Subject: Four-button clicker fidget for key rings and bags

Hello,

We sell desk toys and small gifts online. Customers keep asking for something to click in a pocket or on the train, so we'd like a fidget keychain: a small body with four push buttons that click and spring back. Each button needs its own colour and its own feel, so that people can tell them apart without looking. We expect to sell about 400 a year.

The click should be heard and felt, with no battery. We want a long press, at least 3.5 mm, that needs no more than 0.8 N from the thumb, and each button should last a million presses. Each needs a face at least 14 mm across.

Without its chain, the toy should fit within 55 x 55 mm and be no more than 35 mm thick. With the chain it should weigh no more than 30 g. The chain must pass through a 4 mm eye on a zip pull, and open and close by hand.

People will be rough with it. Allow for 50 N from a thumb on any button, off centre too, and a 50 N tug on the chain. Each button must also stand the 67 N pull of the ASTM F963 tension test. We'll mark the toy as unsuitable for children under five. It will live in pockets and on bags, between 0 and 40 °C. Nobody needs to open or repair it.

Our workshop has filament and resin printers, a laser cutter, a small CNC mill, silicone casting and an assembly bench. We also use local moulders and sheet-metal firms, and the usual hardware and electronics catalogues.

Could you send us a design?

Kind regards

The designer's answer:

**A real click in a pocket toy**

The click decides most of this design. I need 3.5 mm of travel, at most 0.8 N, a million presses and no battery. A metal snap dome moves well under 1 mm, so it is out. A printed leaf could run along one side of a button, about 17 mm long. At 0.8 mm thick and bent 3.5 mm, its strain is 3 x 0.8 x 3.5 / (2 x 17²) = 1.5%. PLA yields near 2%, so such a leaf won't last a million cycles. A clicky keyboard switch has the spring, guide, click and both stops inside. Low-profile ones travel about 3 mm, which is short. I choose the full-height MX type: 4 mm of travel, a 0.6 N peak, and a rated life of about 20 million presses. Its pins stay unwired.

The switch now sets the sizes. Each one takes a cap with an 18.2 mm square skirt. With 0.4 mm of air a side the well is 19 mm, and 2 mm of wall between wells makes the pitch 21 mm. Four in a row would be 3 x 21 + 21.4 = 84.4 mm long, far over 55 mm. Two buttons on each face, sharing a floor, would be about 55 mm thick against 35 mm. A 2 x 2 grid on one face gives a body 42.4 mm square.

In height, the floor is 1.2 mm, then come 0.3 mm of air, 3.3 mm of pins and 5 mm of switch body. That puts the ledge under the switch's flange at 9.8 mm. The switch stands 6.6 mm above it, so a resting cap's edge is at 16.4 mm. I put the rim at 19 mm: the skirt stays 2.6 mm inside its well, the switch is hidden, and side knocks go into the body.

**Holding the switches**

The switch drops into a 14.0 mm square opening and its clips snap under a lip. The clips reach 1.5 mm below the flange. I make the lip 1.4 mm, which leaves 0.1 mm for the droop of a printed underside. Each wall of the opening has a pocket 0.8 mm deep, 5 mm wide and 3 mm high, so the switch latches whichever way it faces. Gel cyanoacrylate under the flange takes out the remaining play.

A 50 N thumb goes through the cap's central boss into the stem, and from the flange into the ledge. The boss end has about 18 mm² left after its lead-in, so it sees 50 / 18 = 2.8 MPa. The flange bears on about 46 mm², or 1.1 MPa. A push near the edge would tilt the cap and bend the boss, so a shelf in the well catches the skirt 0.2 mm below full travel.

**Keeping the buttons on**

The 67 N pull is the hardest demand. A keycap's press fit alone grips with roughly 14 N, so I add glue. The other way is a frame glued over the rim to trap the skirts. It adds a printed piece and narrows the buttons, so I keep it as the fallback.

The switch's cross has a perimeter of 16 mm. With about 2.8 mm of useful height, the bond is 45 mm² and sees 67 / 45 = 1.5 MPa. Where the socket comes out tight, the thick arm stays dry and the bond is nearer 28 mm². The grip takes 14 N there, which leaves 53 / 28 = 1.9 MPa, but PLA creeps and the grip fades: then it's 67 / 28 = 2.4 MPa. The stem is acetal, which cyanoacrylate alone holds poorly, so it needs a polyolefin primer first. I count on 2 to 5 MPa after priming, which is an estimate until the first batch is pulled.

The boss is 5.5 mm square because it has to sink into the switch's 5.9 mm window. Around a 4.1 mm socket that leaves 0.7 mm at the tips of the cross. A 1.2 mm wall there would need a 6.5 mm boss, which won't enter.

**Four surfaces on one underside**

All the caps share a skirt, hollow, boss and socket. The hollow is 4.4 mm high and tapers at 22°, so at full travel it passes over the switch with 0.4 mm left under the roof. On top, one cap has four hollow studs and one has rings of round bumps. Two have a dome of 12 mm radius, 11 and 12 mm high. The domes are the weak pair for touch, being only 1 mm apart, so I put them diagonally opposite each other. The chain's lug sits beside the studs and tells the thumb which way round the toy is.

**The chain's pull**

A 2 mm ball chain passes a 4 mm eye easily, and its connector opens by hand. It runs through a 3 mm tunnel in a lug on the back wall. A straight tunnel would send the chain out sideways along the wall. I bow it at 6 mm radius so that both ends point outward; each link then turns about 27°. The bar in front of the tunnel is 2.3 mm thick at its middle. At tunnel height its section is about 12 mm², joined above and below, so a 50 N tug shears it at 50 / 24 = 2 MPa. Behind the tunnel, 1.4 mm remains to the nearest clip pocket.

**Making 400 sets**

Five moulds for 400 sets a year make no sense, so the body and caps are filament prints: 2,000 a year, or about 40 a week. PLA bridges cleanly and glues well. PETG would stand more heat, but it strings and takes this glue less well. The base is black and the caps are blue, pink, orange and yellow-green.

The base prints floor down without support. The lug's underside therefore slopes at 45°, and the pockets are short enough to bridge. Printed solid, the base is about 14 cm³, or 18 g, and the whole toy would come to about 32 g. Four perimeters with 30% infill keep the lips and the lug's bar solid and bring the toy to an estimated 29 g.

The caps print face up, with skirt and boss both starting on the bed and the roof bridging between them. Upright holes print 0.1 to 0.2 mm small, so the slicer takes 0.1 mm off every wall of the caps. The socket's arms then finish at 1.17 to 1.27 mm, against the stem's 1.2 mm: a light press at one end, a slip fit for glue at the other.

The switches and caps all go in from above:

1. Gauge the openings and sockets on a switch.
2. Dab gel on two corners of each ledge, away from the clips, and snap in the switches.
3. Prime the stems and let them dry. Put a small drop of glue deep in each socket, so that none reaches the slider, and press on the caps.
4. After curing, try every button. Then thread the chain and close it.

**Against the brief**

- **Size:** met. 42.4 x 46.2 mm over the lug, and 28.4 mm to the top of the high dome.
- **Mass, 30 g:** about 29 g estimated, a thin margin; to be weighed, and the domes hollowed if it's over.
- **Travel, 3.5 mm:** met, 4 mm. At the bottom the flat tops lie 1 mm below the rim, but the studs still stand 0.8 mm above it.
- **Force, click and life:** the switch's ratings meet them (0.6 N, 20 million presses). The glued button is to be tested.
- **Face, 14 mm:** met on all four caps, with 15.6 mm across the domes and 14.8 mm across the bumps. On the stud cap the thumb touches only the studs, so their spread counts and not the 16.2 mm top. At 7.8 mm between centres the 5.3 mm studs would span 13.1 mm along each side, 0.9 mm short. I set them 9 mm apart, which makes 9 + 5.3 = 14.3 mm, or 14.1 mm after the slicer's trim, and still fits the top.
- **Own colour:** met. **Own feel:** to be tested, because of the two domes; if thumbs confuse them, one needs another top.
- **No battery:** met.
- **50 N thumb:** the boss and ledge hold a centred push at 2.8 and 1.1 MPa, against roughly 50 MPa for PLA. The bending of boss and roof off centre is still to be worked out; that push and the switch's inside are to be tested.
- **67 N pull:** not shown, as the bond may need 2.4 MPa and my low estimate is 2 MPa. The bond, the switch's own latches and the clips are to be tested; if any lets go, the frame over the rim must go in. The clips bear on 3.6 mm² of lip, or 19 MPa, before the gel helps.
- **50 N tug:** the lug's 2 MPa is far under the 20 MPa or so that PLA layers hold; the chain and connector are to be tested, and stronger ones chosen if they part.
- **4 mm eye, opened by hand:** met, with 2 mm balls and a clip-on connector.
- **0 to 40 °C:** met. PLA softens near 55 °C, so the toy must not lie in a hot car.
- **400 a year:** met. 8 sets a week x 21 g of plastic, at 10 g an hour, is 17 printer hours.

Some weak spots remain. The 0.7 mm webs in the boss are the thinnest loaded walls. The switch openings may finish up to 0.2 mm snug, so the base needs the caps' slicer trim too. Nothing is sealed against the rain and lint of bags and pockets: wet and clogged switches must be tried, and a sealed type found if they fail. A failed switch can't be replaced.

design.py (build123d, millimetres) builds the pieces and their assembly, and ends with product, the parts list, where each made piece names the folder of its shop programs. Its other words: bodies: what moves as one, the first standing still; joins: how the copies of a body hold; joints: a tree, each at 0 in the pose drawn; stops: copies that meet at the end of a range; order: each copy with the way it comes from, and how far; show: about six seconds of the product at work; in_place: wound, tied or threaded where it sits; yearly: how many are made in a year; spec: the ratings, loads, sizes and flows of such a product.

FILE: design.py
"""Four-button clicker fidget: a printed base, four printed caps on keyboard switches, and a ball chain."""
from math import asin, atan2, cos, degrees, sin, sqrt

from build123d import *


# Switch: full-height MX type, bought; z = 0 under its flange
SWITCH_BODY = 14
SWITCH_BELOW = 5
SWITCH_ABOVE = 6.6
SWITCH_FOOT = 12.6
SWITCH_CROWN = 10.6
SWITCH_CORNER = 1
FLANGE = 15.6
FLANGE_T = 1
POST_D = 4
PIN_LENGTH = 3.3
PIN_SECTION = (1, 0.3)
PINS_AT = [(-3.81, 2.54), (2.54, 5.08)]
CLIP_W = 3.6
CLIP_T = 0.6
CLIP_BARB = 0.5
CLIP_REACH = 1.5  # MX plate thickness
SLIDER = (7, 5.8, 3)
SLIDER_PLAY = 0.05
STEM_H = 3.6
STEM_SPAN = 4
STEM_ARMS = (1.2, 1)
STEM_CHAMFER = 0.2
TRAVEL = 4

# Base
PITCH = 21
WELL = 19
WELL_R = 5.2
WALL = 1.2
NOTCH_R = 3
EDGE_BREAK = 0.4
BASE_H = 19
FLOOR = 1.2
OPENING = 14  # MX plate cut-out
LIP = 1.4  # MX plate, 1.5 +-0.1 thick; the low end leaves 0.1 for the droop of its underside
PIN_ROOM = 0.3
FLANGE_ROOM = 0.3
OVERTRAVEL = 0.2  # from a fully pressed cap's skirt to the shelf under it
POCKET = (0.8, 5, 3)  # depth, width and height of the room for a clip
LEDGE_Z = FLOOR + PIN_ROOM + PIN_LENGTH + SWITCH_BELOW
SHELF_Z = LEDGE_Z + SWITCH_ABOVE - TRAVEL - OVERTRAVEL
CELL = WELL + 2 * WALL
BACK = (PITCH + CELL) / 2

# Chain lug, on the back wall beside the stud cap
LUG_X = -PITCH / 2
LUG_W = 15
LUG_OUT = 3.8
LUG_R = 5.5
LUG_NOSE = (4.6, 9.4)  # heights of the lug's outer face
LUG_TOP = 13
LUG_BLEND = 2
TUNNEL_D = 3
TUNNEL_Z = 7
TUNNEL_BOW = 6  # radius of the tunnel's centre line
TUNNEL_CENTRE = Vector(LUG_X, BACK + TUNNEL_BOW, TUNNEL_Z)

# Caps; z = 0 at the skirt's edge
CAP = 18.2
CAP_R = WELL_R - (WELL - CAP) / 2
CAP_TAPER = 17
CAP_ROUND = 0.3
CAP_H = 5.6
SKIRT_H = 2.4
HOLLOW_H = 4.4
HOLLOW_TAPER = 22  # follows the switch's top, and keeps the roof's bridge short
BOSS = 5.5  # square, for more wall at the tips of the cross; it enters the switch's window either way round
BOSS_R = 1
SOCKET_SPAN = 4.1  # MX keycap socket
SOCKET_ARM = 1.17  # MX keycap socket
SOCKET_LEAD = 0.2
STUD_D = 5.3
STUD_H = 1.8
STUD_BORE = 2.4
STUD_PITCH = 9  # the thumb touches only the studs, so they must span 14 mm
CROWN_R = 12  # of both domes
DOME_TAPER = 22
LOW_DOME_H = 11
HIGH_DOME_H = 12
BUMP_RINGS = [(0, 1, 3.7), (3.8, 6, 2.5), (6.6, 12, 1.6)]  # ring radius, count, bump diameter
CAP_Z = LEDGE_Z + SWITCH_ABOVE

# Ball chain, 2 mm, and its connector, bought
BALL_D = 2
BALL_PITCH = 2.85
LINK_D = 0.5
TUNNEL_BALLS = 6
CONNECTOR_D = 3
CONNECTOR_L = 8.8
CONNECTOR_T = 0.3
CONNECTOR_END_R = 1.1
CONNECTOR_SLOT = 0.6
WINDOW_R = 3
WINDOW_DEPTH = 0.9
# How each strand lies from the tunnel to the connector: each link's heading in degrees and its drop
LEFT_STRAND = [(112, 1.7), (92, 1.7), (89, 1.6), (83, 1), (83, 0), (80, 0), (73, 0), (64, 0),
               (56, 0), (51, 0), (46, 0), (41, 0), (23, 0), (-17, 0), (-50, -0.5)]
RIGHT_STRAND = [(95, 2.3), (135, 2.1), (136, 1.2), (134, 0.4), (124, 0), (99, 0), (83, 0), (58, 0),
                (35, 0), (13, 0), (5, 0), (24, -0.5)]


def make_base():
    with BuildPart() as base:
        with BuildSketch() as outline:
            with GridLocations(PITCH, PITCH, 2, 2):
                RectangleRounded(CELL, CELL, WELL_R + WALL)
            Rectangle(PITCH, PITCH)
            fillet([v for v in outline.vertices() if min(abs(v.X), abs(v.Y)) < 0.01], NOTCH_R)
        extrude(amount=BASE_H)
        chamfer(base.edges().filter_by(Plane.XY), EDGE_BREAK)
        add(lug())
        with Locations(TUNNEL_CENTRE):
            Torus(TUNNEL_BOW, TUNNEL_D / 2, mode=Mode.SUBTRACT)
        with BuildSketch(Plane.XY.offset(SHELF_Z)):  # the shelf catches a cap that is pressed hard on its edge
            with GridLocations(PITCH, PITCH, 2, 2):
                RectangleRounded(WELL, WELL, WELL_R)
        extrude(amount=BASE_H - SHELF_Z, mode=Mode.SUBTRACT)
        with BuildSketch(Plane.XY.offset(LEDGE_Z)):
            with GridLocations(PITCH, PITCH, 2, 2):
                RectangleRounded(FLANGE + 2 * FLANGE_ROOM, FLANGE + 2 * FLANGE_ROOM, SWITCH_CORNER + FLANGE_ROOM)
        extrude(amount=SHELF_Z - LEDGE_Z, mode=Mode.SUBTRACT)
        with BuildSketch(Plane.XY.offset(FLOOR)):
            with GridLocations(PITCH, PITCH, 2, 2):
                Rectangle(OPENING, OPENING)
        extrude(amount=LEDGE_Z - FLOOR, mode=Mode.SUBTRACT)
        with BuildSketch(Plane.XY.offset(LEDGE_Z - LIP)):  # the clips spring out under the lip, whichever way the switch faces
            with GridLocations(PITCH, PITCH, 2, 2):
                for turn in (0, 90):
                    Rectangle(OPENING + 2 * POCKET[0], POCKET[1], rotation=turn)
        extrude(amount=-POCKET[2], mode=Mode.SUBTRACT)
    return base.part


def lug():
    """A rounded bulge, its underside at 45 degrees so that it prints without support."""
    root, tip = BACK - WALL, BACK + LUG_OUT
    with BuildPart() as bulge:
        with BuildSketch(Plane.YZ.offset(LUG_X)) as side:
            Polygon((root, LUG_NOSE[0] - LUG_OUT), (BACK, LUG_NOSE[0] - LUG_OUT), (tip, LUG_NOSE[0]), (tip, LUG_NOSE[1]), (root, LUG_TOP), align=None)
            fillet(side.vertices().group_by(Axis.X)[-1], LUG_BLEND)
        extrude(amount=LUG_W / 2, both=True)
        with BuildSketch():
            with Locations((LUG_X, tip - LUG_W / 2)):
                RectangleRounded(LUG_W, LUG_W, LUG_R)
        extrude(amount=BASE_H, mode=Mode.INTERSECT)
    return bulge.part


def cap_blank(taper):
    """What all caps share: a straight skirt, tapered sides, a hollow that clears the switch, and the cross socket."""
    with BuildPart() as cap:
        with BuildSketch():
            RectangleRounded(CAP, CAP, CAP_R)
        extrude(amount=SKIRT_H)
        extrude(cap.faces().sort_by(Axis.Z)[-1], amount=CAP_H - SKIRT_H, taper=taper)
        with BuildSketch():
            RectangleRounded(CAP - 2 * WALL, CAP - 2 * WALL, CAP_R - WALL)
        extrude(amount=HOLLOW_H, taper=HOLLOW_TAPER, mode=Mode.SUBTRACT)
        with BuildSketch():  # the socket grips the stem's thick arm from end to end; the gaps at the thin arm and the tips take the glue
            RectangleRounded(BOSS, BOSS, BOSS_R)
            for turn in (0, 90):
                Rectangle(SOCKET_SPAN, SOCKET_ARM, rotation=turn, mode=Mode.SUBTRACT)
        extrude(amount=HOLLOW_H)
        boss_end = cap.faces().group_by(Axis.Z)[0].sort_by(SortBy.AREA)[0]
        chamfer(boss_end.inner_wires()[0].edges(), SOCKET_LEAD)
    return cap.part


def make_stud_cap():
    with BuildPart() as cap:
        add(cap_blank(CAP_TAPER))
        fillet(cap.edges().group_by(Axis.Z)[-1], CAP_ROUND)
        with BuildSketch(Plane.XY.offset(CAP_H)):
            with GridLocations(STUD_PITCH, STUD_PITCH, 2, 2):
                Circle(STUD_D / 2)
        extrude(amount=STUD_H)
        with Locations((0, 0, CAP_H + STUD_BORE / 2)), GridLocations(STUD_PITCH, STUD_PITCH, 2, 2):  # round-bottomed bores
            Cylinder(STUD_BORE / 2, STUD_H, align=(Align.CENTER, Align.CENTER, Align.MIN), mode=Mode.SUBTRACT)
            Sphere(STUD_BORE / 2, mode=Mode.SUBTRACT)
        fillet(cap.edges().group_by(Axis.Z)[-1], CAP_ROUND)
    return cap.part


def domed_cap(height):
    """The blank's top, drawn straight up and crowned with a sphere."""
    with BuildPart() as cap:
        add(cap_blank(DOME_TAPER))
        with BuildPart():
            extrude(cap.faces().sort_by(Axis.Z)[-1], amount=CROWN_R)
            with Locations((0, 0, height - CROWN_R)):
                Sphere(CROWN_R, rotation=(0, 90, 0), mode=Mode.INTERSECT)
        fillet(cap.faces().filter_by(GeomType.SPHERE).edges(), CAP_ROUND)
    return cap.part


def make_low_dome_cap():
    return domed_cap(LOW_DOME_H)


def make_high_dome_cap():
    return domed_cap(HIGH_DOME_H)


def make_bump_cap():
    with BuildPart() as cap:
        add(cap_blank(CAP_TAPER))
        fillet(cap.edges().group_by(Axis.Z)[-1], CAP_ROUND)
        for radius, count, diameter in BUMP_RINGS:
            with Locations((0, 0, CAP_H)), PolarLocations(radius, count):
                Sphere(diameter / 2, arc_size1=0, align=(Align.CENTER, Align.CENTER, Align.MIN))
    return cap.part


def make_switch_housing():
    """The outside of the bought switch; its spring, click collar and leaf are within. The pins stay unwired."""
    side, foot = SWITCH_BODY / 2, SWITCH_FOOT / 2
    bottom = [(-SWITCH_BELOW, SWITCH_FOOT), (-CLIP_REACH, SWITCH_BODY), (0, SWITCH_BODY)]
    flange = [(0, FLANGE), (FLANGE_T, FLANGE)]
    top = [(FLANGE_T, SWITCH_BODY), (SWITCH_ABOVE, SWITCH_CROWN)]
    with BuildPart() as housing:
        for sections in (bottom, flange, top):
            for z, width in sections:
                with BuildSketch(Plane.XY.offset(z)):
                    RectangleRounded(width, width, SWITCH_CORNER)
            loft(ruled=True)
        with BuildSketch(Plane.XY.offset(-SWITCH_BELOW)):
            Circle(POST_D / 2)
            with Locations(*PINS_AT):
                Rectangle(*PIN_SECTION)
        extrude(amount=-PIN_LENGTH)
        with BuildSketch(Plane.XZ):  # two spring clips, drawn solid
            Polygon((foot - CLIP_T, -SWITCH_BELOW), (foot, -SWITCH_BELOW), (side + CLIP_BARB, -CLIP_REACH - CLIP_T / 2),
                    (side + CLIP_BARB, -CLIP_REACH), (side - CLIP_T, -CLIP_REACH), align=None)
            mirror(about=Plane.YZ)
        extrude(amount=CLIP_W / 2, both=True)
        with BuildSketch(Plane.XY.offset(SWITCH_ABOVE)):
            Rectangle(SLIDER[0] + 2 * SLIDER_PLAY, SLIDER[1] + 2 * SLIDER_PLAY)
        extrude(amount=-SLIDER[2] - TRAVEL, mode=Mode.SUBTRACT)
    return housing.part


def make_switch_stem():
    with BuildPart() as stem:
        Box(*SLIDER, align=(Align.CENTER, Align.CENTER, Align.MAX))
        with BuildSketch():
            Rectangle(STEM_SPAN, STEM_ARMS[0])
            Rectangle(STEM_ARMS[1], STEM_SPAN)
        extrude(amount=STEM_H)
        chamfer(stem.edges().group_by(Axis.Z)[-1], STEM_CHAMFER)
    return stem.part


def ball_centres():
    """From one end of the chain, through the tunnel, to the other."""
    step = 2 * asin(BALL_PITCH / 2 / TUNNEL_BOW)
    turns = [(i - (TUNNEL_BALLS - 1) / 2) * step for i in range(TUNNEL_BALLS)]
    balls = [TUNNEL_CENTRE + Vector(sin(turn), -cos(turn)) * TUNNEL_BOW for turn in turns]
    for strand in (RIGHT_STRAND, LEFT_STRAND):
        for heading, drop in strand:
            balls.append(balls[-1] + Vector(sqrt(BALL_PITCH**2 - drop**2), 0, -drop).rotate(Axis.Z, heading))
        balls.reverse()
    return balls


def make_ball_chain():
    """Hollow balls that swivel on headed links, drawn as one solid"""
    balls = ball_centres()
    with BuildPart() as chain:
        for here, there in zip(balls, balls[1:]):
            with Locations(Plane((here + there) / 2, z_dir=there - here)):
                Cylinder(LINK_D / 2, BALL_PITCH - BALL_D / 2)
        with Locations(*balls):
            Sphere(BALL_D / 2)
    return chain.part


def make_chain_connector():
    """A rolled sleeve along x with cupped ends; the balls go in at the window and their links run along the slot."""
    with BuildPart() as connector:
        for inset, mode in ((0, Mode.ADD), (CONNECTOR_T, Mode.SUBTRACT)):
            with BuildSketch() as section:
                Rectangle(CONNECTOR_L - 2 * inset, CONNECTOR_D / 2 - inset, align=(Align.CENTER, Align.MIN))
                fillet(section.vertices().group_by(Axis.Y)[-1], CONNECTOR_END_R - inset)
            revolve(axis=Axis.X, mode=mode)
        with Locations((0, CONNECTOR_D / 2 - WINDOW_DEPTH + WINDOW_R)):
            Cylinder(WINDOW_R, CONNECTOR_D, mode=Mode.SUBTRACT)
        with Locations((0, CONNECTOR_D / 2 - CONNECTOR_SLOT / 2)):
            Box(CONNECTOR_L, CONNECTOR_D, CONNECTOR_SLOT, mode=Mode.SUBTRACT)
    return connector.part


BUTTONS = {"Stud": (-PITCH / 2, PITCH / 2), "Low dome": (PITCH / 2, PITCH / 2), "High dome": (-PITCH / 2, -PITCH / 2), "Bump": (PITCH / 2, -PITCH / 2)}

if __name__ == "__main__":
    housing, stem = make_switch_housing(), make_switch_stem()
    far_end, *_, near_end = ball_centres()
    across = far_end - near_end
    assembly = Compound(children=[
        Location((0, 0, 0)) * make_base(),  # Base-1
        *[Location((x, y, LEDGE_Z)) * housing for x, y in BUTTONS.values()],  # Switch housing
        *[Location((x, y, CAP_Z)) * stem for x, y in BUTTONS.values()],  # Switch stem
        Location((*BUTTONS["Stud"], CAP_Z)) * make_stud_cap(),  # Stud cap-1
        Location((*BUTTONS["Low dome"], CAP_Z)) * make_low_dome_cap(),  # Low dome cap-1
        Location((*BUTTONS["High dome"], CAP_Z)) * make_high_dome_cap(),  # High dome cap-1
        Location((*BUTTONS["Bump"], CAP_Z)) * make_bump_cap(),  # Bump cap-1
        Location((0, 0, 0)) * make_ball_chain(),  # Ball chain-1
        Location((far_end + near_end) / 2, (0, 0, degrees(atan2(across.Y, across.X)))) * make_chain_connector(),  # Chain connector-1
    ])

SWITCH = "clicky keyboard switch, MX type, plate mount, 4 mm travel, 0.6 N, spring return"
CHAIN = "ball chain 2 mm x 100 with connector, painted steel"
NUMBERED = list(enumerate(BUTTONS, 1))

product = {
    "name": "Four-button clicker fidget keychain",
    "yearly": 400,
    "pieces": {
        "Base": {"folder": "base", "material": "PLA", "finish": "black plastic"},
        "Stud cap": {"folder": "stud_cap", "material": "PLA", "finish": "#0a82c3 plastic"},
        "Low dome cap": {"folder": "low_dome_cap", "material": "PLA", "finish": "#fa5c96 plastic"},
        "High dome cap": {"folder": "high_dome_cap", "material": "PLA", "finish": "#f55f0a plastic"},
        "Bump cap": {"folder": "bump_cap", "material": "PLA", "finish": "#c3dc0a plastic"},
        "Switch housing": {"bought": SWITCH, "material": "PA6", "finish": "black plastic", "grams": 1.4},  # its top half is PC
        "Switch stem": {"bought": SWITCH, "material": "acetal (POM)", "finish": "blue plastic", "grams": 0.3},
        "Ball chain": {"bought": CHAIN, "material": "mild steel S235", "finish": "#b01e50 paint", "grams": 0.8},
        "Chain connector": {"bought": CHAIN, "material": "mild steel S235", "finish": "#b01e50 paint", "grams": 0.15},
    },
    "bodies": {"base": ["Base-1"], **{f"{name} button": [f"{name} cap-1", f"Switch stem-{n}"] for n, name in NUMBERED}},
    "joins": [
        # Gel cyanoacrylate under each flange keeps the switch from shifting in the clips' end play
        *[[f"Switch housing-{n}", "Base-1", how] for n, _ in NUMBERED for how in ("glue", "snap")],
        # Each cap is pressed on with cyanoacrylate in its socket; the acetal stem takes it after a polyolefin primer
        *[[f"{name} cap-1", f"Switch stem-{n}", how] for n, name in NUMBERED for how in ("press", "glue")],
        ["Ball chain-1", "Base-1", "linked"],
    ],
    "joints": [{"name": name.lower(), "type": "slide", "on": "base", "moves": f"{name} button",
                "at": [*at, CAP_Z], "axis": [0, 0, -1], "range": [0, TRAVEL]} for name, at in BUTTONS.items()],
    # The upper stop, the return spring and the click are inside each switch
    "stops": [{"joint": name.lower(), "at": TRAVEL, "between": [f"Switch stem-{n}", f"Switch housing-{n}"]} for n, name in NUMBERED],
    "order": [
        {"put": ["Base-1"]},
        *[{"put": [f"Switch housing-{n}", f"Switch stem-{n}"], "from": [0, 0, 1], "travel": 20} for n, _ in NUMBERED],  # glue on the ledges first
        {"put": [f"{name} cap-1" for name in BUTTONS], "from": [0, 0, 1], "travel": 35},  # stems primed, glue in the sockets
        {"put": ["Ball chain-1", "Chain connector-1"], "in_place": "threaded"},  # the connector is clipped on after threading
    ],
    "show": [
        *[{"move": {name.lower(): to}, "seconds": 0.55} for name in BUTTONS for to in (TRAVEL, 0)],
        *[{"move": {name.lower(): to for name in BUTTONS}, "seconds": 0.8} for to in (TRAVEL, 0)],
    ],
    "spec": {
        "size": [42, None, None],
        "loads": [
            *[{"joint": name.lower(), "newtons": 50} for name in BUTTONS],  # a thumb's full force
            *[{"on": f"{name} cap-1", "newtons": 67, "way": [0, 0, 1]} for name in BUTTONS],  # the toy tension test of ASTM F963
            {"on": "Base-1", "newtons": 50, "way": [0, 1, 0], "at": [LUG_X, BACK + TUNNEL_D / 2, TUNNEL_Z]},  # a tug on the chain
        ],
    },
}
